**Hand-over after the customer visit: articulated six-wheel rover platform**

I visited a supplier that equips university field-robotics groups. They need a bare outdoor rover, on which each group mounts its own instruments. They expect 25 a year.

The groups drive over campus lawns, paths, kerbs and rough ground. Their present machines hang with wheels in the air and stop.

What they asked for:
- Payload 20 kg, spread over a flat top.
- No more than 85 kg without payload, so that four people can carry it.
- Within 1.3 m long, 750 mm wide and 450 mm high on level ground, for doors and the van's shelf.
- Turns on the spot in a lane 1.5 m wide.
- At least 1.1 m/s when laden.
- Climbs a 20° grass slope laden, and stays parked there with the power off.
- Mounts a 100 mm kerb, and keeps all six wheels on broken ground. At least 90 mm free under the belly.
- Two hours of mixed driving. The instruments run on 24 V, and the groups own chargers that give 29 V at up to 15 A.
- Rain and splashed mud, IP54.
- Notices obstacles on all four sides.
- Emergency stop to ISO 13850, within reach on the machine and also by radio. The computer must stay alive during a stop.
- The van's crane lifts it by slings, laden. Instruments get lashed down with webbing or rope up to 14 mm thick.
- A student with hand tools must be able to change a wheel or a drive.

Our own sheet-metal and machining shop builds it. At this volume there will be no moulds or casting patterns. The tumbler takes small pieces only, so any large piece with sharp edges costs us handwork.

The designer's answer:

## What the ground asks

I size everything at the limits: 85 kg plus 20 kg is 1,030 N, or 343 N an axle and 172 N a wheel.

- **Slope, 20°:** 1,030 × sin 20° = 352 N, plus about 97 N of rolling drag. That is 12 N m a wheel on a 165 mm radius.
- **Kerb, 100 mm:** a wheel lifts its load about the kerb's edge on a lever of 152 mm, so 172 × 0.152 = 26 N m. At the middle wheels the dampers' preload adds 16.5 / 0.246 = 67 N each, which makes 36 N m.
- **Turning on asphalt:** the tyres must slip. At a grip of 0.8 that takes 0.8 × 172 × 0.165 = 23 N m a wheel.
- **Shock:** one wheel takes all 1,030 N, with 824 N sideways at the tread.
- **Hanging end box:** 343 N at 246 mm from the pitch axis, 84 N m, doubled for shock.

## Three boxes, one axle each

A rigid body on four wheels lifts one of them on twisted ground. So each axle gets its own box, and a joint that pitches and rolls lies between neighbours.

| Choice | Taken | Why the other loses |
|---|---|---|
| Tyre | 330 mm, 412 mm apart | 260 mm: the drive's 98 mm flange leaves 130 − 49 = 81 mm of belly clearance. 400 mm with the same gaps: 2 × 482 + 400 = 1,364 mm long |
| Steering | Skid | Yaw joints steer in an arc, not on the spot |
| Drive | A gearmotor for each wheel | One motor a side needs chains or shafts across moving joints |
| Pitch joint | Passive, self-centring | A motor must lift 84 N m, then let the ground set the joint |
| Shell | Bent sheet on flat frames | A welded box needs its axle bores machined after welding |

A gearmotor with brake and encoder is 199 mm long. Two back to back, with 12 mm between, set the box width of 420 mm. The tyres run 10 mm outside it, so the rover is 676 mm wide.

## Wheel drives

A 250 W motor at 3,000 rpm gives 0.8 N m. Through 40:1 at 94 % this is 30 N m at 75 rpm, with 45 N m at peak. The kerb needs up to 36, and turning on asphalt 23. The 1 N m brake holds 40 N m at the wheel.

The stub axle runs in two 6906 bearings 52 mm apart. The tyre's middle lies 4 mm outside the outer bearing's, so weight hardly bends the axle. In the shock case that bearing sees about 3.7 kN, against a static rating near 5 kN. The key's flank carries 5,625 N on 32 × 2 mm, 88 MPa.

Axle, housing and gearmotor form one cartridge. It passes through the wall from outside and is held by four M6 screws.

## Joints that must not fold

**Roll.** A hollow 40 mm spindle turns in two bronze bushes. A sideways shock at an end wheel loads a bush with 824 × 138 / 39 = 2.9 kN, 3.3 MPa. The 28 mm bore is there for the cables. Kerbs under opposite wheels of neighbouring boxes ask for 2 × atan(100/558) = 20° of roll; sleeved posts stop it at 30°.

**Pitch.** Two 15 mm pins in spherical bearings stand 135 mm apart, and leave the middle free. A sideways shock at an end wheel puts 824 × 0.246 / 0.135 = 1.5 kN on a pin at 6.3 mm, 32 MPa. With the middle box level, a 100 mm kerb needs 22° up or 26° down; pads stop the joint at 30°.

Three boxes on three axles have one spare freedom: they can fold into a Z. Two centring dampers at each joint, preloaded to 250 N both ways on a 33 mm lever, resist with 16.5 N m. Folding takes 2 × 16.5 × (1 + 166/246) = 55 N m. The drives at their peak give 4 × 45 × 166/246 − 2 × 45 = 31 N m.

## Pieces and how they are made

| Pieces | Material | Process | What it asks of the shape |
|---|---|---|---|
| Hulls, yoke beams | 5052-H32, 3.04 and 6.35 mm | Laser, bend | Bend radius at least the thickness; precise holes drilled after bending |
| Side plates, lids, decks | 5052-H32, 1.9 to 4.76 mm | Laser | Flat |
| Side frames | 6061-T6, 9.53 mm | Laser, jig drilling | Threads in the edges |
| Drive flanges, housings, stop well | 6061-T6 | Turning | Fits in one chucking |
| Stub axles, spindles | C45, zinc plated | Turning; axle seats ground | Axle bored right through for the broach |
| Hinge ears and lugs, strut brackets, hooks, eyes | 6061-T6 | Milling | Flat blocks |
| Pitch pins | Stainless 420 | Turned, hardened, ground | Plain journal |
| Sensor carriers | PETG | Printed | Flat bonding face |

The frames bear on the hull's faces and floor and keep 0.6 mm off the slopes, so errors in the bend angles don't matter. Hulls and yoke beams are too large for the tumbler; their edges are broken by hand on the flat blank.

Complete wheels, gearmotors, bearings, dampers, battery and electrical units are bought.

## Power, stop and cables

The groups' 29 V chargers suit a 25.6 V, 30 Ah lithium iron phosphate pack, which holds 768 Wh. It stands in the middle box. Each box has a two-channel driver and a node board; one board design serves all three.

A normally closed loop runs through the mushroom button on the tail, the radio's relay, and the red button and key switch on the nose. When it opens, the contactor drops and all six brakes close. Logic is fed ahead of the contactor and stays on. So is the instruments' outlet, on a 5 A fuse of its own.

Sixteen stations, each a sonar and an infrared ranger, look out on all sides.

A 9 mm power lead and a 7 mm signal lead pass each spindle, lie in an S across the pitch axis, and enter the middle box through glands.

## Building and opening it

1. Bond the side plates to their frames, screw on the eyes, and build the drive cartridges on the bench.
2. Slide the walls into the hull, push the drives through, and plug in their leads from above.
3. Fit lugs, decks and then their units, roll housings and panel parts.
4. Lock the yokes into the end boxes, join the boxes with the pitch pins, and fit the dampers with the joints level.
5. Thread the harnesses, bolt on the wheels, test the stop loop with the wheels raised, and close the lids.

A wheel comes off with four M6 screws. The drive then comes out through the wall on four more, once its plugs are pulled through a window in the deck. In the middle box the battery and its tray must come out first. The glands there overhang the deck by 1.4 mm, and are unscrewed before it lifts.

## Check against the brief

The model doesn't yet have all that I call for before release: the drivers' torque cut, whose limit has to be worked out, and what the eyes, dampers, tyres and battery still need, as told below.

| Target | Verdict |
|---|---|
| 20 kg payload | Met if spread. All of it on the edge of the middle lid adds 29 N m to the fold; the margin is 24 |
| 85 kg | Budget 65 kg, but adding up the pieces gives about 74. Both pass; to be weighed |
| 1.3 m × 750 × 450 mm | Met: 1,154 × 676 × 413 mm, over tyres and eyes |
| Turn in 1.5 m | Met: 1,337 mm corner to corner. Torque met at an assumed grip of 0.8; turning rate to be tested |
| 1.1 m/s | Met: 75 rpm × 1.04 m = 1.3 m/s |
| 20° slope, parking | Torque and brakes met: 12 N m a wheel, against 30 and 40. Grip of 0.36 on wet grass to be tested |
| 100 mm kerb, six wheels down | Travel met, and torque unless the drivers cut it at the end wheels; that cut, grip at the edge and settling to be tested |
| 90 mm belly | Met: 108 mm under the screw heads |
| Two hours | 103 N × 1.1 m/s at 60 % is 189 W; with 46 W for brakes and 51 W for logic, 2.7 h. Two hours leave 768 / 2 − 286 = 98 W for turning and instruments together, to be tested; the outlet's full 5 A, 128 W, would cut it to 1.9 h, so a group that draws it all needs a larger battery |
| 24 V supply, 29 V charging | Charging met. For the supply, the middle box has a sealed outlet between isolator and charging socket. It gives the battery's own voltage, up to 29 V on the charger, and 5 A; whether the instruments bear that voltage, and whether that current is enough, has to be settled with the buyer. What they draw comes out of the 2.7 h. An angled plug, turned up, keeps the lead off the tyre |
| IP54 | To be tested; the felt ring at the roll joint is the likeliest leak |
| Obstacles on four sides | Stations on every side; blind spots to be tested |
| ISO 13850 | Circuit laid out for it; its performance level, at least c with the radio included, has to be worked out, and the stop to be tested |
| Slinging and lashing | The hooks hold: 155 MPa against 240, with half the laden weight doubled. But slung by them, the end boxes would droop onto their pads, as 84 − 515 × 0.083 = 41 N m beats 16.5. So each side frame has two closed eyes, 83 mm either side of the axle. The inner ones on the end boxes lie 84 / 515 = 0.163 m from the pitch axis, where upright slings from a spreader, 658 × 426 mm between its hooks, balance each end: level lift met while the middle box's load is low. That box can still roll between the ends. Its wheels and drives, about 12 kg hanging 105 mm below the roll axis, keep it upright under 6.7 kg of payload centred up to 12 × 105 / 6.7 = 188 mm above that axis, about 70 mm above the lid. Taller instruments go on the end boxes, where 10 kg on each leaves 376 × 0.083 − 139 × 0.163 = 8.5 N m, which the dampers hold; to be tested. Labels mark these four eyes, as slings in the outer ones would fold the rover. At four times its load, 1,030 N, an eye bends the frame's rim at 1,030 × 52 × (218/270)² / 159 = 220 MPa, against 240. That takes the rim's ends as clamped and leaves out its screw holes; on free ends it would be 1,030 × 52 × (218/270) / 159 = 272 MPa. So its strength isn't shown: the rim has to be worked out together with its bonded plate, and made deeper if they don't hold. Lashing met: the hooks alone would leave the middle box with nothing to tie to, while the eyes give every box four, for 14 mm rope or 25 mm webbing |
| Hand-tool service | Met: hex keys of 5 mm for wheel and drive, 2.5 mm for the lid, 4 mm for the battery's straps |

Weak spots, all of them still open:
- The rover stands level only through the dampers' preload. If the middle wheels lose grip while the end wheels pull at the limit of theirs, 23 N m each, at least 4 × 23 × 166/246 = 62 N m folds it, against 55. With a joint fully down their lever is 8 mm, and they hold just 4 N m. Before release the drivers must be set to cut the end wheels' torque as soon as the middle wheels spin or pull too little to balance it, which their motors' current shows; the limit has to be worked out, also for a joint fully down, and may cost pull at a kerb. The cut can't act on the brakes: an emergency stop with the middle wheels off their grip can fold the rover too. Against that the dampers need more preload, to be worked out together with the kerb's torque.
- Fully down, neighbouring tyres pass at 27 mm, and by estimate at about 21 mm when also twisted. That can crush a hand, so the gap needs a guard or at least a warning label.
- The battery gives 60 A, less than six motors draw at full power together. Lest its protection cut everything off, the drivers must be limited to 17 A each, just under (60 − 2 − 5) / 3 = 17.7 A, which leaves room for logic and outlet. On the 20° slope the motors need about 6 × 12.3 × 12/30 = 30 A.
- Breaking the large edges by hand is labour that I have not timed; the shop must time it before we name a price.

design.py (build123d, millimetres) builds the pieces and their assembly, and ends with product, the parts list, where each made piece names the folder of its shop programs. Its other words: bodies: what moves as one, the first standing still; joins: how the copies of a body hold; joints: a tree, each at 0 in the pose drawn; flexible: thin and springy; stops: copies that meet at the end of a range; loops: pins that close a linkage; rolls: how it runs on the floor; cables: drawn only; order: each copy with the way it comes from, and how far; show: about six seconds of the product at work; along: threaded on before the wire is fixed; carries: the load of its use; yearly: how many are made in a year; spec: the ratings, loads, sizes and flows of such a product; drives: what moves each axis; tools: tool points with their payload. Part 1 of 3:

FILE: design.py
"""Articulated six-wheel rover: three boxes on driven wheels, coupled by two pitch-and-roll joints."""

import math

from build123d import *


# Sizes on a box are measured from the middle of its axle: x across, y along, z up.
# ---- Stance
AXLE_SPACING = 412
FOLD = {"front": 4.5, "rear": 2.6}
FRONT_TWIST = 16.5
MIDDLE_TILT, MIDDLE_HEIGHT = (-3.5, -7.6, 0), 201.8
PITCH_RANGE = ROLL_RANGE = 30
RAISED = ("front right wheel", "middle left wheel")

# ---- Boxes
BOX_W, BOX_L, BOX_TOP, KNEE_Z = 420, 296, 222, 54
FLOOR_Z, BELLY_ANGLE = -54, 50  # belly
SHEET, SKIN, FRAME_T = 3.04, 1.9, 9.53  # hull, side plate, and the frame behind the side plate
FRAME_RIM, FRAME_BAR, FRAME_BOSS = 10, (38, KNEE_Z), 88  # its rim, the bar over the axle, the boss round it
SLOPE_GAP, SKIN_GAP = 0.6, 0.2  # room for the error of the hull's bends, for powder and for sealant
BEND_R = SHEET  # rounds the boxes' edges
EDGE_BREAK = 0.25  # on the cut edges of sheet that a hand meets
LID_T = 2.28
GASKET_OUT, GASKET_IN, GASKET_T = (BOX_W - 1, BOX_L - 1), (390, 242), 3
LID_SPACER_D, GASKET_GAP = 7, 2  # rings that stop the foam's squeeze at a third
LID_Z = BOX_TOP - LID_T
WALL_TOP = LID_Z - GASKET_GAP
FLOOR_Y = BOX_L / 2 - (KNEE_Z - FLOOR_Z) / math.tan(math.radians(BELLY_ANGLE))
FRAME_X = BOX_W / 2 - SKIN - FRAME_T
SEAM_X = FRAME_X + FRAME_T / 2  # line of the screws in the side frames' edges
FACE_SCREW_Z = (203, 128, 70)
FLOOR_SCREW_Y, FLOOR_THREAD_L = (-36, 0, 36), 11
ROW_Z, ROW_PITCH, ROW_COUNT = 208, 48, 8
ROW_X = [(k - (ROW_COUNT - 1) / 2) * ROW_PITCH for k in range(ROW_COUNT)]
LID_END_X, LID_END_Y, LID_SIDE_Y = (-144, 0, 144), 132, 92
LID_SCREWS = [(x, s * LID_END_Y) for s in (-1, 1) for x in LID_END_X] + [(s * SEAM_X, e * LID_SIDE_Y) for s in (-1, 1) for e in (-1, 1)]
RAIL_L, RAIL_W, RAIL_H, RAIL_WALL = 2 * FRAME_X - 0.6, 25.4, 15.875, 6.35
DISPLAY_X, DISPLAY_WINDOW, DISPLAY_SCREW_Y = -156, (16, 46), 31
HOOK_REACH, HOOK_MOUTH, HOOK_TOP, HOOK_TIP = 30, 16, 221, 196
LEG_W, LEG_T, LEG_END = 13, 6, 8  # legs of hooks and strut brackets, and their length past the lower screw
EYE_Y, EYE_Z, EYE_TOP = 83, WALL_TOP - FRAME_RIM / 2, 248  # slings in the end boxes' inner eyes balance each end
EYE_W, EYE_SLOT, EYE_BAR, EYE_FEET = 50, (30, 16), 7, (-18, 18)  # its screws pass the lid's on both sides
EYE_SCREWS = [(s * EYE_Y + x, EYE_Z) for s in (-1, 1) for x in EYE_FEET]

# ---- Sensors and panels
SONAR_Z, SONAR_PITCH, SONAR_CAN, SONAR_SLOT = 191, 26, 16, (43, 17)
RANGER_Z, RANGER_PITCH, RANGER_WINDOW = 165, 24, 10
SIDE_SENSOR_Y, END_SENSOR_X = 108, 91
CARRIER_W, CARRIER_TOP, CARRIER_BOTTOM, CARRIER_T = 52, 10.5, -38, 2  # about the sonar's middle
RANGER_BODY, RANGER_EAR_X, RANGER_SEAT, PANE = (35, 13, 13), 22, 8, (36, 16)
RANGER_POST = CARRIER_T + RANGER_SEAT
START_AT, KEY_AT, STOP_AT, METER_AT = (130, 174), (171, 174), (94, 117), (150, 108)
BUTTON_THREAD, BUTTON_BEZEL, METER_THREAD, METER_BEZEL = 16, 26, 58, 77
SWITCH_THREAD = 22
MUSHROOM_AT, AERIAL_AT = (0, 150), (140, 110)  # on the tail
WELL_D, WELL_WALL, WELL_DEPTH, WELL_T, WELL_FLANGE_D, WELL_PCD = 66, 2, 19, 3, 96, 85  # keeps the mushroom inside the tyres' outline
ISOLATOR_AT, OUTLET_AT, CHARGE_AT = (-45, 188), (0, 188), (45, 188)  # on the middle box's far side, clear of both joints

# ---- Screws: coarse pitch, tap drill, clearance hole; clinch nuts: hole, body, height
PITCH = {3: 0.5, 4: 0.7, 5: 0.8, 6: 1, 8: 1.25}
TAP_DRILL = {3: 2.5, 4: 3.3, 5: 4.2, 6: 5, 8: 6.8}
CLEAR = {3: 3.4, 4: 4.5, 5: 5.5, 6: 6.6, 8: 9}
CLINCH = {4: (5.4, 7.9, 2), 5: (6.4, 8.7, 2), 6: (8.7, 11, 4)}
SINK = 2.24  # ISO 10642 head, in diameters
SEAM_HOLE = 5  # gives float to the hull's screws that are not countersunk in it
DOWEL_D, DOWEL_L, DOWEL_SEAT, DOWEL_HOLE = 5, 16, 10, 5.1  # ISO 2338 m6: pressed into a reamed seat, free in its mate's hole

# ---- Wheels
TYRE_D, TYRE_W, WHEEL_X, TREAD_COUNT = 330, 118, 279, 48
TREAD_GROOVE, TREAD_DEPTH, TREAD_ROW, CHEVRON, SHOULDER_GROOVE = 3.8, 6, 21, 5.5, 8
RIM_GUARD_D, SIDEWALL_RINGS = 163, (101, 122)  # the tyre's rib that laps the rim's flange; radii of the fine ribs on its side
BEAD_D, BEAD_SPAN, RIM_D, RIM_T, RIM_BEND = 152.4, 89, 174, 2.5, 6  # stock rim 3.50 x 6 for a 13 x 5.00-6 tyre at 1.4 bar
RIM_W, RIM_WEB_D, OUTER_CONE = BEAD_SPAN + 2 * RIM_T, 96, -6  # from the web the outer half falls back, to give the bead a seat of 10
INNER_CONE = 42  # the well into which the bead drops to pass the flange
RIM_BORE, WHEEL_PCD, VALVE_ALONG, VALVE_HOLE = 23.2, 36, 11.5, 11.5  # hole for a tubeless valve TR416
VALVE_ANGLE = {"front": 165, "middle": 140, "rear": 0}

# ---- Wheel drive, with its stations along x
CARTRIDGE_D, CARTRIDGE_PILOT, CARTRIDGE_PCD = 98, 66, 82
PILOT_L, MOTOR_PLATE_T, SPIGOT_L, FLANGE_T = 5, 6, 2, 7  # the motor flange's three steps, and the housing's flange
MOTOR_X, HOUSING_X, HOUSING_D = BOX_W / 2 - PILOT_L, BOX_W / 2 + MOTOR_PLATE_T, 56
GEARBOX_D, GEARBOX_L, GEARBOX_PILOT, GEARBOX_PCD = 60, 66, 40, 52  # face of a 60 mm planetary gearhead
MOTOR_D, MOTOR_L, BRAKE_D, BRAKE_L, ENCODER_D, ENCODER_L = 60, 95, 56, 24, 48, 14
SHAFT_D, SHAFT_L, SHAFT_KEY, SHAFT_KEY_L, KEYWAY_TO = 16, 40, 5, 32, 10.3  # key DIN 6885: 88 MPa on its flank at 45 N m
MOTOR_SCREW_BORE, MOTOR_SCREW_SEAT = 9, 5.5
BEARING_BORE, BEARING_D, BEARING_W, BEARING_SPAN = 30, 47, 9, 52  # ball bearing 6906
BEARING_FLOAT = 0.1  # beside each outer ring, so that no screw loads the balls
BEARING_X = HOUSING_X + SPIGOT_L + BEARING_FLOAT
COLLAR_X, COLLAR_D, COLLAR_L = BEARING_X + BEARING_SPAN + BEARING_W, 35, 9
SEAL_D, SEAL_W = 44, 7
HUB_X, HUB_D, HUB_L, HUB_THREAD_L = COLLAR_X + COLLAR_L, 48, 15, 9  # the axle's own flange
HOUSING_L = HUB_X - 1 - HOUSING_X
WEB_X = HUB_X + HUB_L + RIM_T  # where the rim halves meet
AXLE_X, AXLE_HOLLOW, AXLE_RELIEF_D = MOTOR_X + 4, 22, 29.6  # the broach runs out into the hollow
AXLE_L, AXLE_BORE_L = HUB_X + HUB_L - AXLE_X, MOTOR_X + SHAFT_L - AXLE_X
CLIP_GROOVE_D, CLIP_GROOVE_W = 28.6, 1.6  # circlip DIN 471
WHEEL_PILOT_D, WHEEL_PILOT_SEAT, WHEEL_PILOT_PRESS = 23, 8, 0.05
CARTRIDGE_DOWEL, HOUSING_SCREWS = (0, CARTRIDGE_PCD / 2), [(s * CARTRIDGE_PCD / 2, 0) for s in (-1, 1)]

# ---- Body joints; s is the distance from the end box's inner face
JOINT_Z, GAP = 105, AXLE_SPACING - BOX_L  # the roll axis
PITCH_Z, LUG_REACH = 80, 18  # the pitch axis: the struts' lever is 54 fully up, 33 level, 8 fully down
HINGE_S, HINGE_Y, HINGE_DROP = GAP - LUG_REACH, BOX_L / 2 + LUG_REACH, JOINT_Z - PITCH_Z
PLATE, HINGE_DOUBLER_W, HINGE_DOUBLER_Z, HINGE_DOUBLER_WINDOW = 6.35, 190, (KNEE_Z + 3, 160), (70, 44)
ROLL_DOUBLER_FOOT, ROLL_DOUBLER_TOP = (70, -45), (134, 95)  # its corners, about the roll axis
ROLL_D, ROLL_L, ROLL_NOSE, ROLL_FLANGE_D, ROLL_FLANGE_T, ROLL_PCD = 56, 61, 1, 104, 14, 88
SPINDLE_D, SPINDLE_BORE, SPINDLE_FLANGE_D, SPINDLE_FLANGE_T, SPINDLE_PCD, SPINDLE_PILOT_L = 40, 28, 72, 10, 58, 5
ROLL_BUSH = (SPINDLE_D, 46, 22, 52, 3, 0.05)  # bore, outside, length, flange, its thickness, press
ROLL_FLOAT = 0.4
SPINDLE_S, JOURNAL_L = ROLL_NOSE + ROLL_BUSH[4], ROLL_L + 2 * ROLL_BUSH[4] + ROLL_FLOAT
LOCK_THREAD, LOCK_PITCH, LOCK_L, LOCK_RELIEF, THRUST_T = 35, 1.5, 15, (32.8, 3), 4
LOCKNUT_D, LOCKNUT_T = 52, 9  # locknut KMK 7
WIPER = (57, 70, 5)
BEAM_S, BEAM_W, BEAM_BEND_R = SPINDLE_S + SPINDLE_FLANGE_T, 392, 10
BEAM_FLAT_X = BEAM_W / 2 - PLATE - BEAM_BEND_R
BEAM_HUB, BEAM_END = (64, 45), (-20, -85)  # corner of its middle part; top and bottom at the cheeks
ROLL_STOP_D, ROLL_STOP_L, ROLL_STOP_ALONG = 24, 22, 0.6
POST_D, POST_HEAD, POST_HEAD_T, POST_THREAD_L = 18, 21, 2, 15
BLOCK_T, BLOCK_SCREW_Z, BLOCK_THREAD_L, SEAT_LEAD = 19.05, 24, 17, 0.4  # hinge ears and lugs
EAR_X, EAR_L, EAR_H, EAR_NOSE, EAR_HORN, EAR_DOWEL_Z, PIN_SEAT = 61, HINGE_S - BEAM_S - PLATE, 86, 15, 71, 36, 6
PIN_D, PIN_BORE, PIN_HEAD, PIN_HEAD_T, PIN_FLOAT = 15, 8.5, 19, 4, 0.3
BALL_D, BALL_W, BALL_RING_D, BALL_RING_W = 22, 12, 26, 9  # spherical plain bearing GE 15, ISO 12240-1
BALL_SEAT_D, BALL_SHOULDER_D = BALL_RING_D - 0.02, 23  # M7
LUG_X, LUG_NOSE, LUG_TOP, LUG_TAIL = EAR_X + PIN_FLOAT + (BALL_W - BALL_RING_W) / 2, 19, 75, 25
LUG_SCREW_Z, LUG_DOWEL_Z, LUG_THREAD_L = (26, 54), (40, 68), 15  # above the pitch axis
PIN_L = PIN_SEAT + BALL_W + 2 * PIN_FLOAT
PAD_D, PAD_H, PAD_LEVER = 20, 8, 56
GROMMET_HOLE, GROMMET_BORE, GROMMET_D, GROMMET_SLOT = 26, 20, 32, 9
HARNESS = {"power": (9, 5.5), "signal": (7, -6.5)}  # diameter, and offset from the roll axis
HARNESS_SEAL_D, HARNESS_SEAL_T = 30, 8  # in the spindle, the seal's webs are squeezed by a fifth
GLAND_X, GLAND_THREAD, GLAND_PITCH, GLAND_THREAD_L, GLAND_L = 18, 16, 1.5, 10, 25  # cable gland M16 x 1.5

# ---- Struts
STRUT_X, STRUT_LOW_S, STRUT_LOW_Z, STRUT_TOP_Y, STRUT_TOP_Z = 227, 42, 34, 138, 226
STRUT_D, STRUT_TUBE_L, STRUT_ROD, STRUT_EYE, STRUT_EYE_W, STRUT_PIN = 18, 136, 8, 16, 10, 8
STRUT_BORE, STRUT_PISTON = 15, 112  # the piston's end, from the upper eye
CHEEK_R, STANDOFF_D, CAP_D, CAP_T, CAP_NECK = 14, 16, 26, 4, 5
CHEEK_HOLE, STRUT_PIN_THREAD_L = 8.5, {8: 12, 4: 9}
SLOT_W = STRUT_EYE_W + 0.4
BRACKET_X, BRACKET_Z, BRACKET_T = (BOX_W / 2 + 0.5, STRUT_X + 10.6), (212, 243), 25.4

# ---- Decks and what stands on them
DECK, DECK_Z, DECK_T = (360, 230), 40, 4.76
DECK_TOP = DECK_Z + DECK_T
PILLAR_D, PILLAR_L, PILLAR_THREAD_L = 12.7, DECK_Z - FLOOR_Z - SHEET, 13
PILLARS = [(x, y) for x in (-104, 104) for y in (-40, 40)]
ENCODER_WAY, MOTOR_WAY = (112, 88), (150, 88)
DECK_WINDOWS = {"end": [((0, 74), (170, 56)), ((-135, -85), (60, 34)), ((135, -85), (60, 34)), ((-135, 85), (60, 34))], "middle": [((0, 0), (128, 150)), ((-135, 85), (60, 34))]}  # the large ones let a hand to the drives' plugs
NODE_AT, NODE, NODE_HOLES, NODE_T, STANDOFF_L = (-135, 0), (70, 120), (60, 110), 1.6, 10
BATTERY, BATTERY_PAD_T, BATTERY_PAD_SET = (150, 160, 160), 8, 5.5
TRAY_W, TRAY_H, TRAY_T = BATTERY[0] + 1, 28, 1.9
TRAY_Z = DECK_TOP + TRAY_T
STRAP_X, STRAP_W, STRAP_T, STRAP_SCREW_Y, STRAP_END = 50, 25, 2.28, 96, 105
STRAP_SPAN, STRAP_H = BATTERY[1] + 1, BATTERY[2] + BATTERY_PAD_SET
# Bought units: place on the deck, case, screw holes in its 3 mm foot
UNITS = {
    "Motor driver": ((142, 0), (64, 70, 24), [(x, y) for x in (-27, 27) for y in (-42, 42)]),
    "Computer": ((0, -50), (120, 90, 36), [(x, y) for x in (-66, 66) for y in (-35, 35)]),
    "Converter": ((0, 20), (60, 40, 22), [(-36, 0), (36, 0)]),
    "Radio": ((0, 20), (60, 44, 18), [(-36, 0), (36, 0)]),
    "Main fuse": ((-89, 0), (18, 54, 22), [(0, -33), (0, 33)]),
    "Contactor": ((-130, -88), (46, 44, 54), [(-29, 0), (29, 0)]),
    "Fuse box": ((130, -85), (70, 50, 34), [(-41, 0), (41, 0)]),
    "Inertial sensor": ((92, 20), (24, 26, 12), [(0, -19), (0, 19)]),
}
# Their sockets, on top of the case
UNIT_SOCKETS = {
    "Motor driver": {"supply": (20, -27), "signal": (-24, -27), "encoder 1": (-24, 27), "encoder -1": (-8, 27), "motor -1": (8, 27), "motor 1": (24, 27)},
    "Computer": {"supply": (30, 38), "bus": (-40, 38)},
    "Converter": {"supply": (-22, 0), "out": (22, 0)},
    "Radio": {"supply": (-22, 0), "aerial": (22, -12)},
    "Main fuse": {"in": (0, 20), "out": (0, -20)},
    "Contactor": {"in": (-10, 4), "out": (10, 4), "coil": (0, 16), "live": (0, -15)},
    "Fuse box": {"outlet": (25, -1), **{name: (17 * (k % 4) - 26, 30 * (k // 4) - 16) for k, name in enumerate(("rear", "feed", "live", "logic", "return", "front", "middle", "charge"))}},
    "Inertial sensor": {"bus": (0, 0)},
}
UNIT_FOOT, UNIT_SOCKET = 3, (12, 10, 5)
BATTERY_POLES, BATTERY_POLE, BATTERY_POLE_Z = {"plus": (-89, 20), "minus": (89, -36)}, (26, 24, 20), 115
ON_DECK = {"front": ("Motor driver", "Computer", "Converter"), "middle": ("Motor driver", "Main fuse", "Contactor", "Fuse box", "Inertial sensor"), "rear": ("Motor driver", "Radio")}
# Sockets of the node board: x, y, JST series, pins, angle. A plug fits only those sockets that are wired for its kind.
SOCKETS = {
    **{f"sensor {k}": (-29, 16.4 * (k - 2.5), "XH", 5, 90) for k in range(6)},
    "bus 1": (29, -40, "XH", 6, 90), "bus 0": (29, -21, "XH", 6, 90), "aux": (29, 1, "XH", 8, 90), "display": (29, 20, "XH", 4, 90), "driver": (29, 38, "XH", 7, 90),
    "supply": (-17, -54, "VH", 2, 0), "coil": (-6, -54, "XH", 2, 0),
    "meter": (-19, 54, "XH", 3, 0), "key": (-8, 54, "PH", 3, 0), "start": (1, 54, "PH", 2, 0), "stop": (10, 54, "PH", 3, 0), "mushroom": (20, 54, "XA", 2, 0),
}
SOCKET_H = 7

UP, DOWN = (Align.CENTER, Align.CENTER, Align.MIN), (Align.CENTER, Align.CENTER, Align.MAX)


# ================================================================ Shared geometry
def sin(angle):
    return math.sin(math.radians(angle))


def cos(angle):
    return math.cos(math.radians(angle))


def tan(angle):
    return math.tan(math.radians(angle))


def ring(pcd, count=4, start=45):
    """Points on a bolt circle."""
    return [(pcd / 2 * cos(start + 360 * k / count), pcd / 2 * sin(start + 360 * k / count)) for k in range(count)]


def frame(origin, x_dir, z_dir):
    return Plane(origin, x_dir, z_dir).location


def chamfered(corners):
    """An outline from corners (r, z) or (r, z, chamfer)."""
    points = []
    for k, corner in enumerate(corners):
        here = Vector(corner[:2])
        for other in (corners[k - 1], corners[(k + 1) % len(corners)])[: len(corner) - 1]:
            point = here + (Vector(other[:2]) - here).normalized() * sum(corner[2:])
            points.append((point.X, point.Y))
    return points


def half_section(corners):
    """The sketch of a turned piece, to revolve about z."""
    with BuildSketch(Plane.XZ) as section:
        Polygon(*chamfered(corners), align=None)
    return section.sketch


def rounded(corners):
    """A face from corners (x, y) or (x, y, radius)."""
    with BuildSketch() as outline:
        Polygon(*[c[:2] for c in corners], align=None)
        for x, y, radius in (c for c in corners if len(c) == 3):
            fillet(outline.vertices().sort_by_distance((x, y, 0))[0], radius)
    face = outline.face()
    return face if face.normal_at().Z > 0 else -face


def mirrored(half):
    """Corners of an outline's other half."""
    return [(-x, *rest) for x, *rest in half[::-1]]


def crossing(first, second):
    """Where two lines meet; each is the angle of its normal and its distance from the origin."""
    (a, p), (b, q) = first, second
    return (p * sin(b) - q * sin(a)) / sin(b - a), (q * cos(a) - p * cos(b)) / sin(b - a)


def groove(root_d, start, width):
    """The section of a turned groove, to cut away."""
    return half_section([(root_d / 2, start), (root_d, start), (root_d, start + width), (root_d / 2, start + width)])


def drill_depth(size, thread_l):
    return thread_l + 3 * PITCH[size]


def blind_thread(size, thread_l):
    """A tapped hole down from z = 0, with the tap drill's point."""
    core, deep = TAP_DRILL[size] / 2, drill_depth(size, thread_l)
    with BuildPart() as hole:
        revolve(half_section([(0, 0), (size / 2, 0), (size / 2, -thread_l), (core, -thread_l), (core, -deep), (0, -deep - core / tan(59))]), Axis.Z)
    return hole.part


def dowel_seat():
    """A reamed hole down from z = 0, with the drill's point."""
    seat, drilled = DOWEL_D / 2, DOWEL_D / 2 - 0.1
    with BuildPart() as hole:
        revolve(half_section([(0, 0), (seat, 0), (seat, -DOWEL_SEAT), (drilled, -DOWEL_SEAT), (0, -DOWEL_SEAT - drilled / tan(59))]), Axis.Z)
    return hole.part


def sensor_openings(places):
    """A slot for the sonar's cans and two windows for the infrared ranger, at each place along a wall."""
    with BuildSketch() as openings:
        with Locations(*[(u, SONAR_Z) for u in places]):
            SlotOverall(*SONAR_SLOT)
        with Locations(*[(u + s * RANGER_PITCH / 2, RANGER_Z) for u in places for s in (-1, 1)]):
            RectangleRounded(RANGER_WINDOW, RANGER_WINDOW, 1)
    return openings.sketch


# Frames on the outside of a box's walls: x along the wall, y up, z outward
HALF_TURN, FLIP = Rot(0, 0, 180), Rot(0, 180, 0)
NOSE = frame((0, -BOX_L / 2, 0), (1, 0, 0), (0, -1, 0))
BACK = HALF_TURN * NOSE
AXLE = frame((0, 0, 0), (0, 1, 0), (1, 0, 0))
SIDE = AXLE * Pos(0, 0, BOX_W / 2)
SLOPE = frame((0, -BOX_L / 2, KNEE_Z), (1, 0, 0), (0, -sin(BELLY_ANGLE), -cos(BELLY_ANGLE)))  # from the knee
FLOOR = frame((0, 0, FLOOR_Z), (1, 0, 0), (0, 0, -1))


def slope_line(inset):
    return BELLY_ANGLE - 90, FLOOR_Y * sin(BELLY_ANGLE) - FLOOR_Z * cos(BELLY_ANGLE) - inset


def side_view(inset, slope_inset, radius):
    """A box seen from its side: faces and floor lie by one inset inside the hull's skin, the slopes by the other."""
    slope = slope_line(slope_inset)
    half = [(BOX_L / 2 - inset, WALL_TOP), (*crossing((0, BOX_L / 2 - inset), slope), radius), (*crossing((90, FLOOR_Z + inset), slope), radius)]
    return rounded(half + mirrored(half))


def roll_stops():
    """Where the yoke beam's top edge meets a stop at the end of the roll, on the end box's inner face."""
    start, end = Vector(BEAM_HUB), Vector(BEAM_FLAT_X, BEAM_END[0])
    along = (end - start).normalized()
    centre = (start + (end - start) * ROLL_STOP_ALONG + Vector(-along.Y, along.X) * ROLL_STOP_D / 2).rotate(Axis.Z, ROLL_RANGE)
    return [(s * centre.X, JOINT_Z + centre.Y) for s in (-1, 1)]


# The hinge's holes: in the yoke beam about the roll axis; in the middle box's wall about the pitch axis, and in its slope
EAR_MIDDLE, LUG_MIDDLE = EAR_X - BLOCK_T / 2, LUG_X + BLOCK_T / 2
EAR_SCREWS, EAR_DOWELS = ([(s * EAR_MIDDLE, e * z) for s in (-1, 1) for e in (-1, 1)] for z in (BLOCK_SCREW_Z, EAR_DOWEL_Z))
LUG_SCREWS, LUG_DOWELS = ([(s * LUG_MIDDLE, z) for s in (-1, 1) for z in heights] for heights in (LUG_SCREW_Z, LUG_DOWEL_Z))
GLANDS = [(s * GLAND_X, 0) for s in (-1, 1)]
WALL_PADS = [(s * EAR_MIDDLE, PAD_LEVER) for s in (-1, 1)]
SLOPE_PADS = [(s * EAR_MIDDLE, LUG_REACH * cos(BELLY_ANGLE) + (PITCH_Z - KNEE_Z) * sin(BELLY_ANGLE) - PAD_LEVER) for s in (-1, 1)]
WELL_SCREWS = [(MUSHROOM_AT[0] + x, MUSHROOM_AT[1] + z) for x, z in ring(WELL_PCD)]
FLOOR_SCREWS = [(s * SEAM_X, y) for s in (-1, 1) for y in FLOOR_SCREW_Y]
HULL_FACES = {"front": ("nose", "roll"), "middle": ("hinge", "hinge"), "rear": ("tail", "roll")}


def face_holes(kind):
    """Round holes (x, z, diameter) that are cut in an upright face of a hull."""
    holes = lambda points, d, height=0: [(x, height + z, d) for x, z in points]
    return {
        "nose": holes((START_AT, KEY_AT, STOP_AT), BUTTON_THREAD + 0.3) + holes([METER_AT], METER_THREAD + 0.4),
        "tail": holes([MUSHROOM_AT], WELL_D + 2 * WELL_WALL + 0.6) + holes(WELL_SCREWS, CLINCH[4][0]) + holes([AERIAL_AT], BUTTON_THREAD + 0.3),
        "roll": holes([(0, 0)], ROLL_D + 0.3, JOINT_Z) + holes(ring(ROLL_PCD), CLEAR[8], JOINT_Z) + holes(roll_stops(), CLEAR[8]),
        "hinge": holes(GLANDS, GLAND_THREAD + 0.6, PITCH_Z) + holes(LUG_SCREWS, CLEAR[8], PITCH_Z) + holes(WALL_PADS, CLEAR[6], PITCH_Z),
    }[kind]


def seam_screws(kind):
    """The screws from a face into both side frames: those sunk in the hull, and those through the leg of a hook or bracket."""
    sunk = FACE_SCREW_Z if kind in ("nose", "tail") else FACE_SCREW_Z[2:]
    return [[(s * SEAM_X, z) for s in (-1, 1) for z in FACE_SCREW_Z if (z in sunk) == wanted] for wanted in (True, False)]


def drilled_holes(box):
    """Holes (place, diameter, countersink) that a hull gets after bending, measured from its floor like those of the side frames."""
    holes = []
    for turn, kind in zip((Location(), HALF_TURN), HULL_FACES[box]):
        face, (sunk, legs) = turn * NOSE, seam_screws(kind)
        holes += [(face * Pos(spot), CLEAR[4], SINK * 4) for spot in sunk] + [(face * Pos(spot), SEAM_HOLE, 0) for spot in legs]
        holes += [(face * Pos(x, ROW_Z), CLEAR[3], SINK * 3) for x in ROW_X]
        if kind == "hinge":
            holes += [(face * Pos(x, PITCH_Z + z), DOWEL_HOLE, 0) for x, z in LUG_DOWELS] + [(turn * SLOPE * Pos(spot), CLINCH[6][0], 0) for spot in SLOPE_PADS]
    return holes


# ================================================================ Boxes
def hull(box):
    """One sheet round both faces and the belly. Open at the top, it springs to the width of the side frames."""
    with BuildPart() as part:
        with BuildSketch(Plane.YZ):
            add(side_view(0, 0, BEND_R + SHEET))
            add(side_view(SHEET, SHEET, BEND_R), mode=Mode.SUBTRACT)
        extrude(amount=BOX_W / 2, both=True)
        # Too large to tumble: its edges are broken by hand on the flat blank, which has no step of its own
        chamfer((part.faces().filter_by(Axis.X) + part.faces().group_by(Axis.Z)[-1]).edges(), EDGE_BREAK)
        for face, kind in zip((NOSE, BACK), HULL_FACES[box]):
            with BuildSketch(Plane(face)):
                for x, z, d in face_holes(kind):
                    with Locations((x, z)):
                        Circle(d / 2)
                if kind in ("nose", "tail"):
                    add(sensor_openings((-END_SENSOR_X, END_SENSOR_X)))
            extrude(amount=-SHEET, mode=Mode.SUBTRACT)
        if box != "middle":
            openings = [wire for wire in part.faces().sort_by(Axis.Y)[0].inner_wires() if len(wire.edges()) > 1]  # the sensors'; round holes lie under bezels
            chamfer([edge for wire in openings for edge in wire.edges()], EDGE_BREAK)
        for sizes in sorted({hole[1:] for hole in drilled_holes(box)}):
            with Locations(*[hole[0] for hole in drilled_holes(box) if hole[1:] == sizes]):
                diameter, sink = sizes
                if sink:
                    CounterSinkHole(diameter / 2, sink / 2, SHEET + 1, 90)
                else:
                    Hole(diameter / 2, SHEET + 1)
        for spots, diameter in ((PILLARS, CLEAR[5]), (FLOOR_SCREWS, SEAM_HOLE)):
            with Locations(*[FLOOR * Pos(spot) for spot in spots]):
                Hole(diameter / 2, SHEET + 1)
    return part.part


def make_front_hull():
    return hull("front")


def make_middle_hull():
    return hull("middle")


def make_rear_hull():
    return hull("rear")


def side_plate(switches=()):
    """Flat, and bonded to its frame; it fills the hull's end into the corners."""
    with BuildPart() as part:
        with BuildSketch():
            add(side_view(SHEET + SKIN_GAP, SHEET + SLOPE_GAP, BEND_R))
            add(sensor_openings((-SIDE_SENSOR_Y, SIDE_SENSOR_Y)), mode=Mode.SUBTRACT)
            Circle(CARTRIDGE_PILOT / 2 + 0.4, mode=Mode.SUBTRACT)
            for spots, diameter in ((ring(CARTRIDGE_PCD), CLEAR[6]), ([CARTRIDGE_DOWEL], DOWEL_D + 0.4), (switches, SWITCH_THREAD + 0.3), (EYE_SCREWS, CLEAR[4])):
                for spot in spots:
                    with Locations(spot):
                        Circle(diameter / 2, mode=Mode.SUBTRACT)
        extrude(amount=SKIN)
    return part.part


def make_side_plate():
    return side_plate()


def make_service_plate():
    return side_plate((ISOLATOR_AT, OUTLET_AT, CHARGE_AT))


def frame_outline():
    """It bears on the hull's floor and faces only, so the angles of the bends don't matter."""
    edge, top, slope = BOX_L / 2 - SHEET - FRAME_RIM, WALL_TOP - FRAME_RIM, slope_line(SHEET + SLOPE_GAP + FRAME_RIM)
    upper = [(edge, FRAME_BAR[1], 10), (edge, top, 4)]
    lower = [(FRAME_BOSS / 2, FRAME_BAR[0], 10), (*crossing((90, FRAME_BAR[0]), slope), 6), (*crossing((0, FRAME_BOSS / 2), slope), 6)]
    with BuildSketch() as outline:
        add(side_view(SHEET, SHEET + SLOPE_GAP, BEND_R + 1))
        for window in (upper + mirrored(upper), lower, mirrored(lower)):
            add(rounded(window), mode=Mode.SUBTRACT)
        Circle(CARTRIDGE_PILOT / 2 + 0.15, mode=Mode.SUBTRACT)
    return outline.sketch


def frame_edge(u, z, *outward):
    return frame((u, z, FRAME_T / 2), (0, 0, 1), (*outward, 0))


FRAME_RIM_THREADS = [frame_edge(s * (BOX_L / 2 - SHEET), z, s, 0) for s in (-1, 1) for z in FACE_SCREW_Z] + [frame_edge(s * LID_SIDE_Y, WALL_TOP, 0, 1) for s in (-1, 1)]
FRAME_FLOOR_THREADS = [frame_edge(y, FLOOR_Z + SHEET, 0, -1) for y in FLOOR_SCREW_Y]


def make_side_frame():
    """Carries the wheel drive, and backs the whole seam and the lid's gasket."""
    with BuildPart() as part:
        extrude(frame_outline(), FRAME_T)
        with Locations(*ring(CARTRIDGE_PCD)):
            Hole(6 / 2)
        with Locations(CARTRIDGE_DOWEL):
            Hole(DOWEL_D / 2)
        with Locations(*EYE_SCREWS):
            Hole(4 / 2)
        with Locations(*FRAME_RIM_THREADS):
            Hole(4 / 2, FRAME_RIM + 1)
        with Locations(*FRAME_FLOOR_THREADS):
            add(blind_thread(4, FLOOR_THREAD_L), mode=Mode.SUBTRACT)
    return part.part


RAIL_LID_THREADS = [Pos(x, BOX_L / 2 - SHEET - LID_END_Y) * FLIP for x in LID_END_X]
RAIL_WALL_THREADS = [Plane.XZ.location * Pos(x, WALL_TOP - ROW_Z) for x in ROW_X]


def make_lid_rail():
    """Angle behind the top of a face, drawn upside down; the origin is the middle of its outer corner."""
    with BuildPart() as part:
        with BuildSketch(Plane.YZ):
            Rectangle(RAIL_W, RAIL_WALL, align=Align.MIN)
            Rectangle(RAIL_WALL, RAIL_H, align=Align.MIN)
        extrude(amount=RAIL_L / 2, both=True)
        with Locations(*RAIL_LID_THREADS):
            Hole(4 / 2, RAIL_WALL)
        with Locations(*RAIL_WALL_THREADS):
            Hole(3 / 2, RAIL_WALL)
    return part.part


def lid_outline():
    with BuildSketch() as outline:
        RectangleRounded(BOX_W, BOX_L, 1.5)
        with Locations(*LID_SCREWS):
            Circle(CLEAR[4] / 2, mode=Mode.SUBTRACT)
        with Locations((DISPLAY_X, 0)):
            RectangleRounded(*DISPLAY_WINDOW, 1.5, mode=Mode.SUBTRACT)
            with GridLocations(0, 2 * DISPLAY_SCREW_Y, 1, 2):
                Circle(CLEAR[3] / 2, mode=Mode.SUBTRACT)
    return outline.sketch


def make_lid():
    with BuildPart() as part:
        extrude(lid_outline(), LID_T)
    return part.part


def make_lid_gasket():
    with BuildPart() as part:
        with BuildSketch():
            RectangleRounded(*GASKET_OUT, 1)
            RectangleRounded(*GASKET_IN, 3, mode=Mode.SUBTRACT)
            with Locations(*LID_SCREWS):
                Circle(LID_SPACER_D / 2 + 0.25, mode=Mode.SUBTRACT)
        extrude(amount=GASKET_T)
    return part.part


LEG_SCREWS = (0, FACE_SCREW_Z[1] - FACE_SCREW_Z[0])
HOOK_ACCESS = 9.2  # lets the upper screw through the hook's tip


def hook_outline():
    top, tip, foot = HOOK_TOP - FACE_SCREW_Z[0], HOOK_TIP - FACE_SCREW_Z[0], LEG_SCREWS[1] - LEG_END
    throat, mouth = top - 7, LEG_T + HOOK_MOUTH
    return rounded([(0, foot, 1), (LEG_T, foot, 3), (LEG_T, throat, 5), (mouth, throat, 5), (mouth, tip, 2), (HOOK_REACH, tip, 2), (HOOK_REACH, top, 8), (0, top, 1)])


def make_tie_hook():
    """Hook for a lashing strap; the origin is where its upper screw meets the hull."""
    with BuildPart() as part:
        extrude(hook_outline(), LEG_W / 2, both=True)
        with Locations(Plane.YZ.offset(HOOK_REACH)):
            Hole(HOOK_ACCESS / 2, HOOK_REACH - LEG_T - HOOK_MOUTH)
        with Locations(*[Plane.YZ.location * Pos(y, 0, LEG_T) for y in LEG_SCREWS]):
            CounterSinkHole(CLEAR[4] / 2, SINK * 4 / 2, LEG_T, 90)
    return part.part


def make_tie_eye():
    """Closed eye for a sling or a lashing, on a side frame's rim; the origin lies between its screws, on the box's side."""
    side, top = EYE_W / 2, EYE_TOP - EYE_Z
    with BuildPart() as part:
        with BuildSketch():
            add(rounded([(-side, -LEG_END, 4), (side, -LEG_END, 4), (side, top, 12), (-side, top, 12)]))
            with Locations((0, top - EYE_BAR - EYE_SLOT[1] / 2)):
                RectangleRounded(*EYE_SLOT, 6, mode=Mode.SUBTRACT)
        extrude(amount=LEG_T)
        # Above the wall, its back keeps off the lid's edge
        with Locations((0, FRAME_RIM / 2)):
            Box(EYE_W + 2, 100, 0.5, align=(Align.CENTER, Align.MIN, Align.MIN), mode=Mode.SUBTRACT)
        with Locations(*[(x, 0, LEG_T) for x in EYE_FEET]):
            CounterSinkHole(CLEAR[4] / 2, SINK * 4 / 2, LEG_T, 90)
    return part.part


WELL_OUT, WELL_BACK = WELL_D / 2 + WELL_WALL, -WELL_DEPTH - WELL_T
WELL_SECTION = [
    (SWITCH_THREAD / 2 + 0.15, WELL_BACK), (WELL_OUT, WELL_BACK, 0.8), (WELL_OUT, 0), (WELL_FLANGE_D / 2, 0), (WELL_FLANGE_D / 2, WELL_T, 0.8),
    (WELL_D / 2, WELL_T, 1.5), (WELL_D / 2, -WELL_DEPTH), (SWITCH_THREAD / 2 + 0.15, -WELL_DEPTH),
]


def make_stop_well():
    """The mushroom button's guard; z = 0 is the outside of the tail."""
    with BuildPart() as part:
        revolve(half_section(WELL_SECTION), Axis.Z)
        with Locations(*ring(WELL_PCD)):
            Hole(CLEAR[4] / 2)
    return part.part


def make_sensor_carrier():
    """Bonded behind the wall, where it seals round the sonar; the origin lies between the sonar's cans."""
    with BuildPart() as part:
        with BuildSketch():
            with Locations((0, (CARRIER_TOP + CARRIER_BOTTOM) / 2)):
                RectangleRounded(CARRIER_W, CARRIER_TOP - CARRIER_BOTTOM, 3)
            with GridLocations(SONAR_PITCH, 0, 2, 1):
                Circle(SONAR_CAN / 2 + 0.25, mode=Mode.SUBTRACT)
            with Locations((0, RANGER_Z - SONAR_Z)):
                Rectangle(PANE[0] + 0.6, PANE[1] + 0.6, mode=Mode.SUBTRACT)
        extrude(amount=CARRIER_T)
        with Locations(*[(s * RANGER_EAR_X, RANGER_Z - SONAR_Z, RANGER_POST) for s in (-1, 1)]):
            Cylinder(3.5, RANGER_POST, align=DOWN)
            Hole(2.3 / 2, RANGER_POST - 1)
    return part.part


def make_ranger_pane():
    """Black acrylic that passes infrared; it shuts both of the ranger's windows."""
    with BuildPart() as part:
        with BuildSketch():
            RectangleRounded(*PANE, 1)
        extrude(amount=CARRIER_T)
    return part.part


def deck_threads(box):
    return sorted({(UNITS[unit][0][0] + x, UNITS[unit][0][1] + y) for unit in ON_DECK[box] for x, y in UNITS[unit][2]})


NODE_SCREWS = [(s * NODE_HOLES[0] / 2, e * NODE_HOLES[1] / 2) for s in (-1, 1) for e in (-1, 1)]
STANDOFFS, STANDOFF_HOLE = [(NODE_AT[0] + x, NODE_AT[1] + y) for x, y in NODE_SCREWS], 4.2
STRAP_SCREWS = [(s * STRAP_X, e * STRAP_SCREW_Y) for s in (-1, 1) for e in (-1, 1)]


def deck_outline(box):
    """The drives' leads are laid into its two keyholes from the edge."""
    with BuildSketch() as outline:
        RectangleRounded(*DECK, 10)
        with Locations(ENCODER_WAY, MOTOR_WAY):
            Circle(GROMMET_HOLE / 2, mode=Mode.SUBTRACT)
            Rectangle(GROMMET_SLOT, DECK[1], align=(Align.CENTER, Align.MIN), mode=Mode.SUBTRACT)
        for spot, size in DECK_WINDOWS["middle" if box == "middle" else "end"]:
            with Locations(spot):
                RectangleRounded(*size, 10, mode=Mode.SUBTRACT)
    return outline.sketch


def deck(box):
    with BuildPart() as part:
        extrude(deck_outline(box), DECK_T)
        with Locations((0, 0, DECK_T)):
            with Locations(*PILLARS):
                CounterSinkHole(CLEAR[5] / 2, SINK * 5 / 2, counter_sink_angle=90)
            with Locations(*deck_threads(box)):
                Hole(3 / 2)
            with Locations(*STANDOFFS):
                Hole(STANDOFF_HOLE / 2)
            if box == "middle":
                with Locations(*STRAP_SCREWS):
                    Hole(CLINCH[5][0] / 2)
    return part.part


def make_end_deck():
    return deck("front")


def make_middle_deck():
    return deck("middle")


PILLAR_SECTION = [(0, 0), (PILLAR_D / 2, 0, 0.5), (PILLAR_D / 2, PILLAR_L, 0.5), (0, PILLAR_L)]


def make_deck_pillar():
    with BuildPart() as part:
        revolve(half_section(PILLAR_SECTION), Axis.Z)
        with Locations(FLIP, Pos(0, 0, PILLAR_L)):
            add(blind_thread(5, PILLAR_THREAD_L), mode=Mode.SUBTRACT)
    return part.part


def make_battery_strap():
    small, large, inner, outer, top = STRAP_T, 2 * STRAP_T, STRAP_SPAN / 2, STRAP_SPAN / 2 + STRAP_T, STRAP_H + STRAP_T
    under, over = [(STRAP_END, 0), (inner, 0, large), (inner, STRAP_H, small)], [(outer, top, large), (outer, STRAP_T, small), (STRAP_END, STRAP_T)]
    with BuildPart() as part:
        with BuildSketch(Plane.YZ):
            add(rounded(under + mirrored(under) + mirrored(over) + over))
        extrude(amount=STRAP_W / 2, both=True)
        with GridLocations(0, 2 * STRAP_SCREW_Y, 1, 2):
            Hole(CLEAR[5] / 2, 2 * STRAP_T)
    return part.part


def make_battery_tray():
    """Its sides stop the battery across the box, as the straps do along it."""
    inner, outer = TRAY_W / 2, TRAY_W / 2 + TRAY_T
    under, over = [(outer, 0, 2 * TRAY_T), (outer, TRAY_H)], [(inner, TRAY_H), (inner, TRAY_T, TRAY_T)]
    with BuildPart() as part:
        with BuildSketch(Plane.XZ):
            add(rounded(under + over + mirrored(under + over)))
        extrude(amount=STRAP_END, both=True)
        with Locations(*STRAP_SCREWS):
            Hole(CLEAR[5] / 2)
    return part.part


def make_battery_pad():
    with BuildPart() as part:
        with BuildSketch():
            RectangleRounded(BATTERY[0] - 4, BATTERY[1] - 4, 5)
        extrude(amount=BATTERY_PAD_T)
    return part.part


def make_node_board():
    with BuildPart() as part:
        with BuildSketch():
            Rectangle(*NODE)
            with Locations(*NODE_SCREWS):
                Circle(3.2 / 2, mode=Mode.SUBTRACT)
        extrude(amount=NODE_T)
    return part.part


# ================================================================ Wheel drives; z runs outward along the axle
MOTOR_FLANGE_T, SPIGOT_D = PILOT_L + MOTOR_PLATE_T, CARTRIDGE_PILOT - 0.05
MOTOR_FLANGE_SECTION = [
    (GEARBOX_PILOT / 2, 0, 0.5), (CARTRIDGE_PILOT / 2, 0, 0.8), (CARTRIDGE_PILOT / 2, PILOT_L), (CARTRIDGE_D / 2, PILOT_L, 0.5), (CARTRIDGE_D / 2, MOTOR_FLANGE_T, 0.5),
    (SPIGOT_D / 2, MOTOR_FLANGE_T), (SPIGOT_D / 2, MOTOR_FLANGE_T + SPIGOT_L, 0.4), (GEARBOX_PILOT / 2, MOTOR_FLANGE_T + SPIGOT_L, 0.3),
]


def make_motor_flange():
    """Centres the gearhead, the housing and, in the side frame, the whole drive."""
    with BuildPart() as part:
        revolve(half_section(MOTOR_FLANGE_SECTION), Axis.Z)
        for spots, diameter in ((ring(CARTRIDGE_PCD), CLEAR[6]), (HOUSING_SCREWS, 4), ([CARTRIDGE_DOWEL], CLEAR[5])):
            with Locations(*spots):
                Hole(diameter / 2)
        with Locations(*[(x, y, MOTOR_FLANGE_T + SPIGOT_L) for x, y in ring(GEARBOX_PCD, start=0)]):
            CounterBoreHole(CLEAR[5] / 2, MOTOR_SCREW_BORE / 2, MOTOR_FLANGE_T + SPIGOT_L - MOTOR_SCREW_SEAT)
    return part.part


RECESS_L, SHOULDER_Z = SPIGOT_L + 0.2, COLLAR_X + BEARING_FLOAT - HOUSING_X
HOUSING_SECTION = [
    (CARTRIDGE_PILOT / 2, 0, 0.4), (CARTRIDGE_D / 2, 0, 0.5), (CARTRIDGE_D / 2, FLANGE_T, 0.5), (HOUSING_D / 2, FLANGE_T, 2), (HOUSING_D / 2, HOUSING_L, 2),
    (SEAL_D / 2, HOUSING_L, 0.6), (SEAL_D / 2, SHOULDER_Z, 0.3), (BEARING_D / 2, SHOULDER_Z), (BEARING_D / 2, RECESS_L, 0.6), (CARTRIDGE_PILOT / 2, RECESS_L),
]


def make_bearing_housing():
    with BuildPart() as part:
        revolve(half_section(HOUSING_SECTION), Axis.Z)
        for spots, size in ((ring(CARTRIDGE_PCD), 6), (HOUSING_SCREWS, 4)):
            with Locations(*spots):
                Hole(CLEAR[size] / 2)
    return part.part


def sleeve_section(bore, outside, length, edge=0.4):
    return [(bore / 2, 0, edge), (outside / 2, 0, edge), (outside / 2, length, edge), (bore / 2, length, edge)]


SPACER_SECTION = sleeve_section(BEARING_BORE + 0.2, COLLAR_D, BEARING_SPAN - BEARING_W)


def make_bearing_spacer():
    """Between the inner rings."""
    with BuildPart() as part:
        revolve(half_section(SPACER_SECTION), Axis.Z)
    return part.part


CLIP_Z, COLLAR_Z, HUB_Z = BEARING_X - AXLE_X - CLIP_GROOVE_W, COLLAR_X - AXLE_X, HUB_X - AXLE_X
RELIEF_Z, RELIEF_L = BEARING_X + BEARING_W + 2 - AXLE_X, BEARING_SPAN - BEARING_W - 4
SEAT_D = BEARING_BORE + 0.01  # k6
AXLE_SECTION = [
    (SHAFT_D / 2, 0, 0.5), (SEAT_D / 2, 0, 0.8), (SEAT_D / 2, COLLAR_Z), (COLLAR_D / 2, COLLAR_Z, 0.8), (COLLAR_D / 2, HUB_Z), (HUB_D / 2, HUB_Z, 0.5), (HUB_D / 2, AXLE_L, 0.5),
    (WHEEL_PILOT_D / 2, AXLE_L, 0.5), (WHEEL_PILOT_D / 2, AXLE_L - WHEEL_PILOT_SEAT), (AXLE_HOLLOW / 2, AXLE_L - WHEEL_PILOT_SEAT), (AXLE_HOLLOW / 2, AXLE_BORE_L), (SHAFT_D / 2, AXLE_BORE_L),
]


def make_stub_axle():
    """In one with the wheel's hub, and bored right through for the broach."""
    with BuildPart() as part:
        revolve(half_section(AXLE_SECTION), Axis.Z)
        revolve(groove(CLIP_GROOVE_D, CLIP_Z, CLIP_GROOVE_W), Axis.Z, mode=Mode.SUBTRACT)
        revolve(groove(AXLE_RELIEF_D, RELIEF_Z, RELIEF_L), Axis.Z, mode=Mode.SUBTRACT)
        Box(KEYWAY_TO, SHAFT_KEY, AXLE_BORE_L, align=(Align.MIN, Align.CENTER, Align.MIN), mode=Mode.SUBTRACT)
        with Locations(*[(x, y, AXLE_L) for x, y in ring(WHEEL_PCD)]):
            add(blind_thread(6, HUB_THREAD_L), mode=Mode.SUBTRACT)
    return part.part


WHEEL_PILOT_L, WHEEL_PILOT_R = WHEEL_PILOT_SEAT + 2 * RIM_T, (WHEEL_PILOT_D + WHEEL_PILOT_PRESS) / 2
WHEEL_PILOT_SECTION = [(8 / 2, 0), (WHEEL_PILOT_R, 0, 0.4), (WHEEL_PILOT_R, WHEEL_PILOT_L, 0.8), (8 / 2, WHEEL_PILOT_L)]


def make_wheel_pilot():
    """Shuts the axle's bore and centres the rim. Its thread takes a puller."""
    with BuildPart() as part:
        revolve(half_section(WHEEL_PILOT_SECTION), Axis.Z)
    return part.part


# ================================================================ Body joints
ROLL_FLANGE_Z = -ROLL_NOSE - SHEET - PLATE
ROLL_HOUSING_SECTION = [
    (ROLL_BUSH[1] / 2, -ROLL_L, 0.6), (ROLL_D / 2, -ROLL_L, 0.6), (ROLL_D / 2, ROLL_FLANGE_Z - ROLL_FLANGE_T, 2), (ROLL_FLANGE_D / 2, ROLL_FLANGE_Z - ROLL_FLANGE_T, 1),
    (ROLL_FLANGE_D / 2, ROLL_FLANGE_Z, 1), (ROLL_D / 2, ROLL_FLANGE_Z), (ROLL_D / 2, 0, 0.6), (ROLL_BUSH[1] / 2, 0, 0.6),
]


def make_roll_housing():
    with BuildPart() as part:
        revolve(half_section(ROLL_HOUSING_SECTION), Axis.Z)
        with Locations(*ring(ROLL_PCD)):
            Hole(8 / 2)
    return part.part


JOURNAL_D = SPINDLE_D - 0.1  # 0.07 of play is left when the press has closed the bushes
SPINDLE_END, SPINDLE_TOP = -JOURNAL_L - LOCK_L, SPINDLE_FLANGE_T + SPINDLE_PILOT_L
SPINDLE_SECTION = [
    (SPINDLE_BORE / 2, SPINDLE_END, 1), (LOCK_THREAD / 2, SPINDLE_END, 1.2), (LOCK_THREAD / 2, -JOURNAL_L), (JOURNAL_D / 2, -JOURNAL_L, 0.6), (JOURNAL_D / 2, 0),
    (SPINDLE_FLANGE_D / 2, 0, 0.6), (SPINDLE_FLANGE_D / 2, SPINDLE_FLANGE_T, 0.6), (SPINDLE_D / 2, SPINDLE_FLANGE_T), (SPINDLE_D / 2, SPINDLE_TOP, 0.8), (SPINDLE_BORE / 2, SPINDLE_TOP, 2),
]


def make_spindle():
    """Hollow for the harness; z = 0 is the thrust face of its flange."""
    with BuildPart() as part:
        revolve(half_section(SPINDLE_SECTION), Axis.Z)
        revolve(groove(LOCK_RELIEF[0], -JOURNAL_L - LOCK_RELIEF[1], LOCK_RELIEF[1]), Axis.Z, mode=Mode.SUBTRACT)
        with Locations(*ring(SPINDLE_PCD, 6, 30)):
            Hole(6 / 2)
    return part.part


THRUST_SECTION = sleeve_section(LOCK_THREAD + 0.2, ROLL_BUSH[3], THRUST_T, 0.3)


def make_thrust_washer():
    with BuildPart() as part:
        revolve(half_section(THRUST_SECTION), Axis.Z)
    return part.part


def make_wiper_ring():
    with BuildPart() as part:
        with BuildSketch():
            Circle(WIPER[1] / 2)
            Circle(WIPER[0] / 2, mode=Mode.SUBTRACT)
        extrude(amount=WIPER[2])
    return part.part


def make_harness_seal():
    """Grips both leads of the harness, and shuts the spindle's bore round them."""
    # It is slit with a knife from each lead to its edge, and goes in after the harness is threaded
    with BuildPart() as part:
        with BuildSketch():
            Circle(HARNESS_SEAL_D / 2)
            for lead_d, aside in HARNESS.values():
                with Locations((aside, 0)):
                    Circle(lead_d / 2, mode=Mode.SUBTRACT)
        extrude(amount=HARNESS_SEAL_T)
    return part.part


POST_L = ROLL_STOP_L + POST_HEAD_T
STOP_POST_SECTION = [(0, 0), (POST_D / 2, 0, 0.5), (POST_D / 2, ROLL_STOP_L), (POST_HEAD / 2, ROLL_STOP_L, 0.3), (POST_HEAD / 2, POST_L, 0.6), (0, POST_L)]


def make_stop_post():
    """Its head keeps the stop sleeve on."""
    with BuildPart() as part:
        revolve(half_section(STOP_POST_SECTION), Axis.Z)
        with Locations(FLIP):
            add(blind_thread(8, POST_THREAD_L), mode=Mode.SUBTRACT)
    return part.part


def make_roll_doubler():
    """Reaches from the knee to the lid rail, and backs the housing and both stops."""
    half = [(*ROLL_DOUBLER_FOOT, 12), (*ROLL_DOUBLER_TOP, 10)]
    with BuildPart() as part:
        with BuildSketch():
            add(rounded(half + mirrored(half)))
            Circle(ROLL_D / 2 + 0.15, mode=Mode.SUBTRACT)
            with Locations(*ring(ROLL_PCD), *[(x, z - JOINT_Z) for x, z in roll_stops()]):
                Circle(CLEAR[8] / 2, mode=Mode.SUBTRACT)
        extrude(amount=PLATE)
    return part.part

def make_hinge_doubler():
    """Backs the lugs, and holds the glands and the upper pads; the origin is level with the pitch axis."""
    low, top = (z - PITCH_Z for z in HINGE_DOUBLER_Z)
    with BuildPart() as part:
        with BuildSketch():
            with Locations((0, (low + top) / 2)):
                RectangleRounded(HINGE_DOUBLER_W, top - low, 12)
            with Locations((0, LUG_DOWEL_Z[0])):
                RectangleRounded(*HINGE_DOUBLER_WINDOW, 10, mode=Mode.SUBTRACT)
            with Locations(*LUG_SCREWS):
                Circle(CLEAR[8] / 2, mode=Mode.SUBTRACT)
        extrude(amount=PLATE)
        for spots, diameter in ((WALL_PADS, 6), (LUG_DOWELS, DOWEL_HOLE), (GLANDS, GLAND_THREAD)):
            with Locations(*spots):
                Hole(diameter / 2)
    return part.part


CHEEK_ROOT = PLATE + BEAM_BEND_R  # height above the beam's back at which a cheek's bend ends
CHEEK_PIN = (STRUT_LOW_Z - JOINT_Z, STRUT_LOW_S - BEAM_S)
CHEEK_TIP = CHEEK_PIN[1] + CHEEK_R + 4


def beam_outline():
    """The flat middle of the yoke beam, about the roll axis."""
    (x, y), (top, bottom) = BEAM_HUB, BEAM_END
    half = [(x, -y, 30), (BEAM_FLAT_X - 12, bottom, 20), (BEAM_FLAT_X, bottom), (BEAM_FLAT_X, top), (x, y, 10)]
    with BuildSketch() as outline:
        add(rounded(half + mirrored(half)))
        Circle(SPINDLE_D / 2 + 0.15, mode=Mode.SUBTRACT)
        with Locations(*ring(SPINDLE_PCD, 6, 30)):
            Circle(CLEAR[6] / 2, mode=Mode.SUBTRACT)
        with Locations(*EAR_SCREWS):
            Circle(CLEAR[8] / 2, mode=Mode.SUBTRACT)
    return outline.sketch


def cheek_outline():
    """A cheek past its bend: along the beam's height, and away from its back."""
    top, bottom = BEAM_END
    return rounded([(bottom, CHEEK_ROOT), (top, CHEEK_ROOT), (top, CHEEK_ROOT + 5, 4), (CHEEK_PIN[0] + CHEEK_R, CHEEK_TIP, CHEEK_R), (bottom, CHEEK_TIP, CHEEK_R)])


def beam_edges(length):
    """The cut edges of a length of the beam, on both its skins; where a bend begins, the sheet runs on."""
    skins = [face for face in length.faces() if 2 * face.area / face.outer_wire().length > PLATE]
    edges = [edge for face in skins for edge in face.outer_wire().edges()]
    return [edge for edge in edges if edges.count(edge) == 1 and not math.isclose(abs(edge.center().X), BEAM_FLAT_X)]


def make_yoke_beam():
    """Rolls with the middle box, and carries the hinge ears and the struts' lower pins."""
    # Too long to tumble: its edges are broken by hand on the flat blank, which has no step of its own
    top, bottom = BEAM_END
    with BuildPart() as cheeks:
        with BuildSketch(Plane.XZ.offset(-top)):
            with Locations((BEAM_FLAT_X, CHEEK_ROOT)):
                Circle(CHEEK_ROOT)
                Circle(BEAM_BEND_R, mode=Mode.SUBTRACT)
                Rectangle(CHEEK_ROOT, CHEEK_ROOT, align=(Align.MIN, Align.MAX), mode=Mode.INTERSECT)
        extrude(amount=top - bottom)
        with BuildSketch(Plane.YZ.offset(BEAM_W / 2)):
            add(cheek_outline())
            with Locations(CHEEK_PIN):
                Circle(CHEEK_HOLE / 2, mode=Mode.SUBTRACT)
        extrude(amount=-PLATE)
        chamfer(beam_edges(cheeks.part), EDGE_BREAK)
        mirror(about=Plane.YZ)
    with BuildPart() as part:
        extrude(beam_outline(), PLATE)
        chamfer(beam_edges(part.part), EDGE_BREAK)
        add(cheeks.part)
        with Locations(*EAR_DOWELS):
            Hole(DOWEL_HOLE / 2)
    return part.part


def handed(corners, hand):
    return rounded([(x, hand * y, *rest) for x, y, *rest in corners])


def ear_outline(hand):
    """About the pitch axis, x toward the middle box. Fully up, its flank lies flat on the wall's pad; fully down, its horn on the slope's."""
    top, bottom = HINGE_DROP + EAR_H / 2, HINGE_DROP - EAR_H / 2
    flank = PITCH_RANGE, LUG_REACH - PAD_H
    horn = 90 - BELLY_ANGLE - PITCH_RANGE, LUG_REACH * sin(BELLY_ANGLE) - (PITCH_Z - KNEE_Z) * cos(BELLY_ANGLE) - PAD_H
    over, under = ((s * (PITCH_RANGE + 10), EAR_NOSE) for s in (1, -1))
    tip = crossing(horn, (-90, EAR_HORN))
    corners = [
        (-EAR_L, top, 1), (-EAR_L, bottom, 1), (-EAR_L / 2, bottom, 15), (tip[0] - 14, -EAR_HORN, 5), (*tip, 2), (*crossing(horn, under), 10),
        (*crossing(over, under), EAR_NOSE), (*crossing(over, flank), 20), (*crossing(flank, (90, top)), 3),
    ]
    return handed(corners, hand)


EAR_WINDOW_X, EAR_WINDOW = -39, (62, 24)


def foot_holes(reach, heights, hand):
    """Places of holes in the foot of an ear or a lug."""
    return [frame((-reach, hand * z, -BLOCK_T / 2), (0, 1, 0), (-1, 0, 0)) for z in heights]


def ear_foot(hand):
    """Its two threads, and its two dowels."""
    return [foot_holes(EAR_L, (HINGE_DROP - z, HINGE_DROP + z), hand) for z in (BLOCK_SCREW_Z, EAR_DOWEL_Z)]


def lug_foot(hand):
    return [foot_holes(LUG_REACH, heights, hand) for heights in (LUG_SCREW_Z, LUG_DOWEL_Z)]
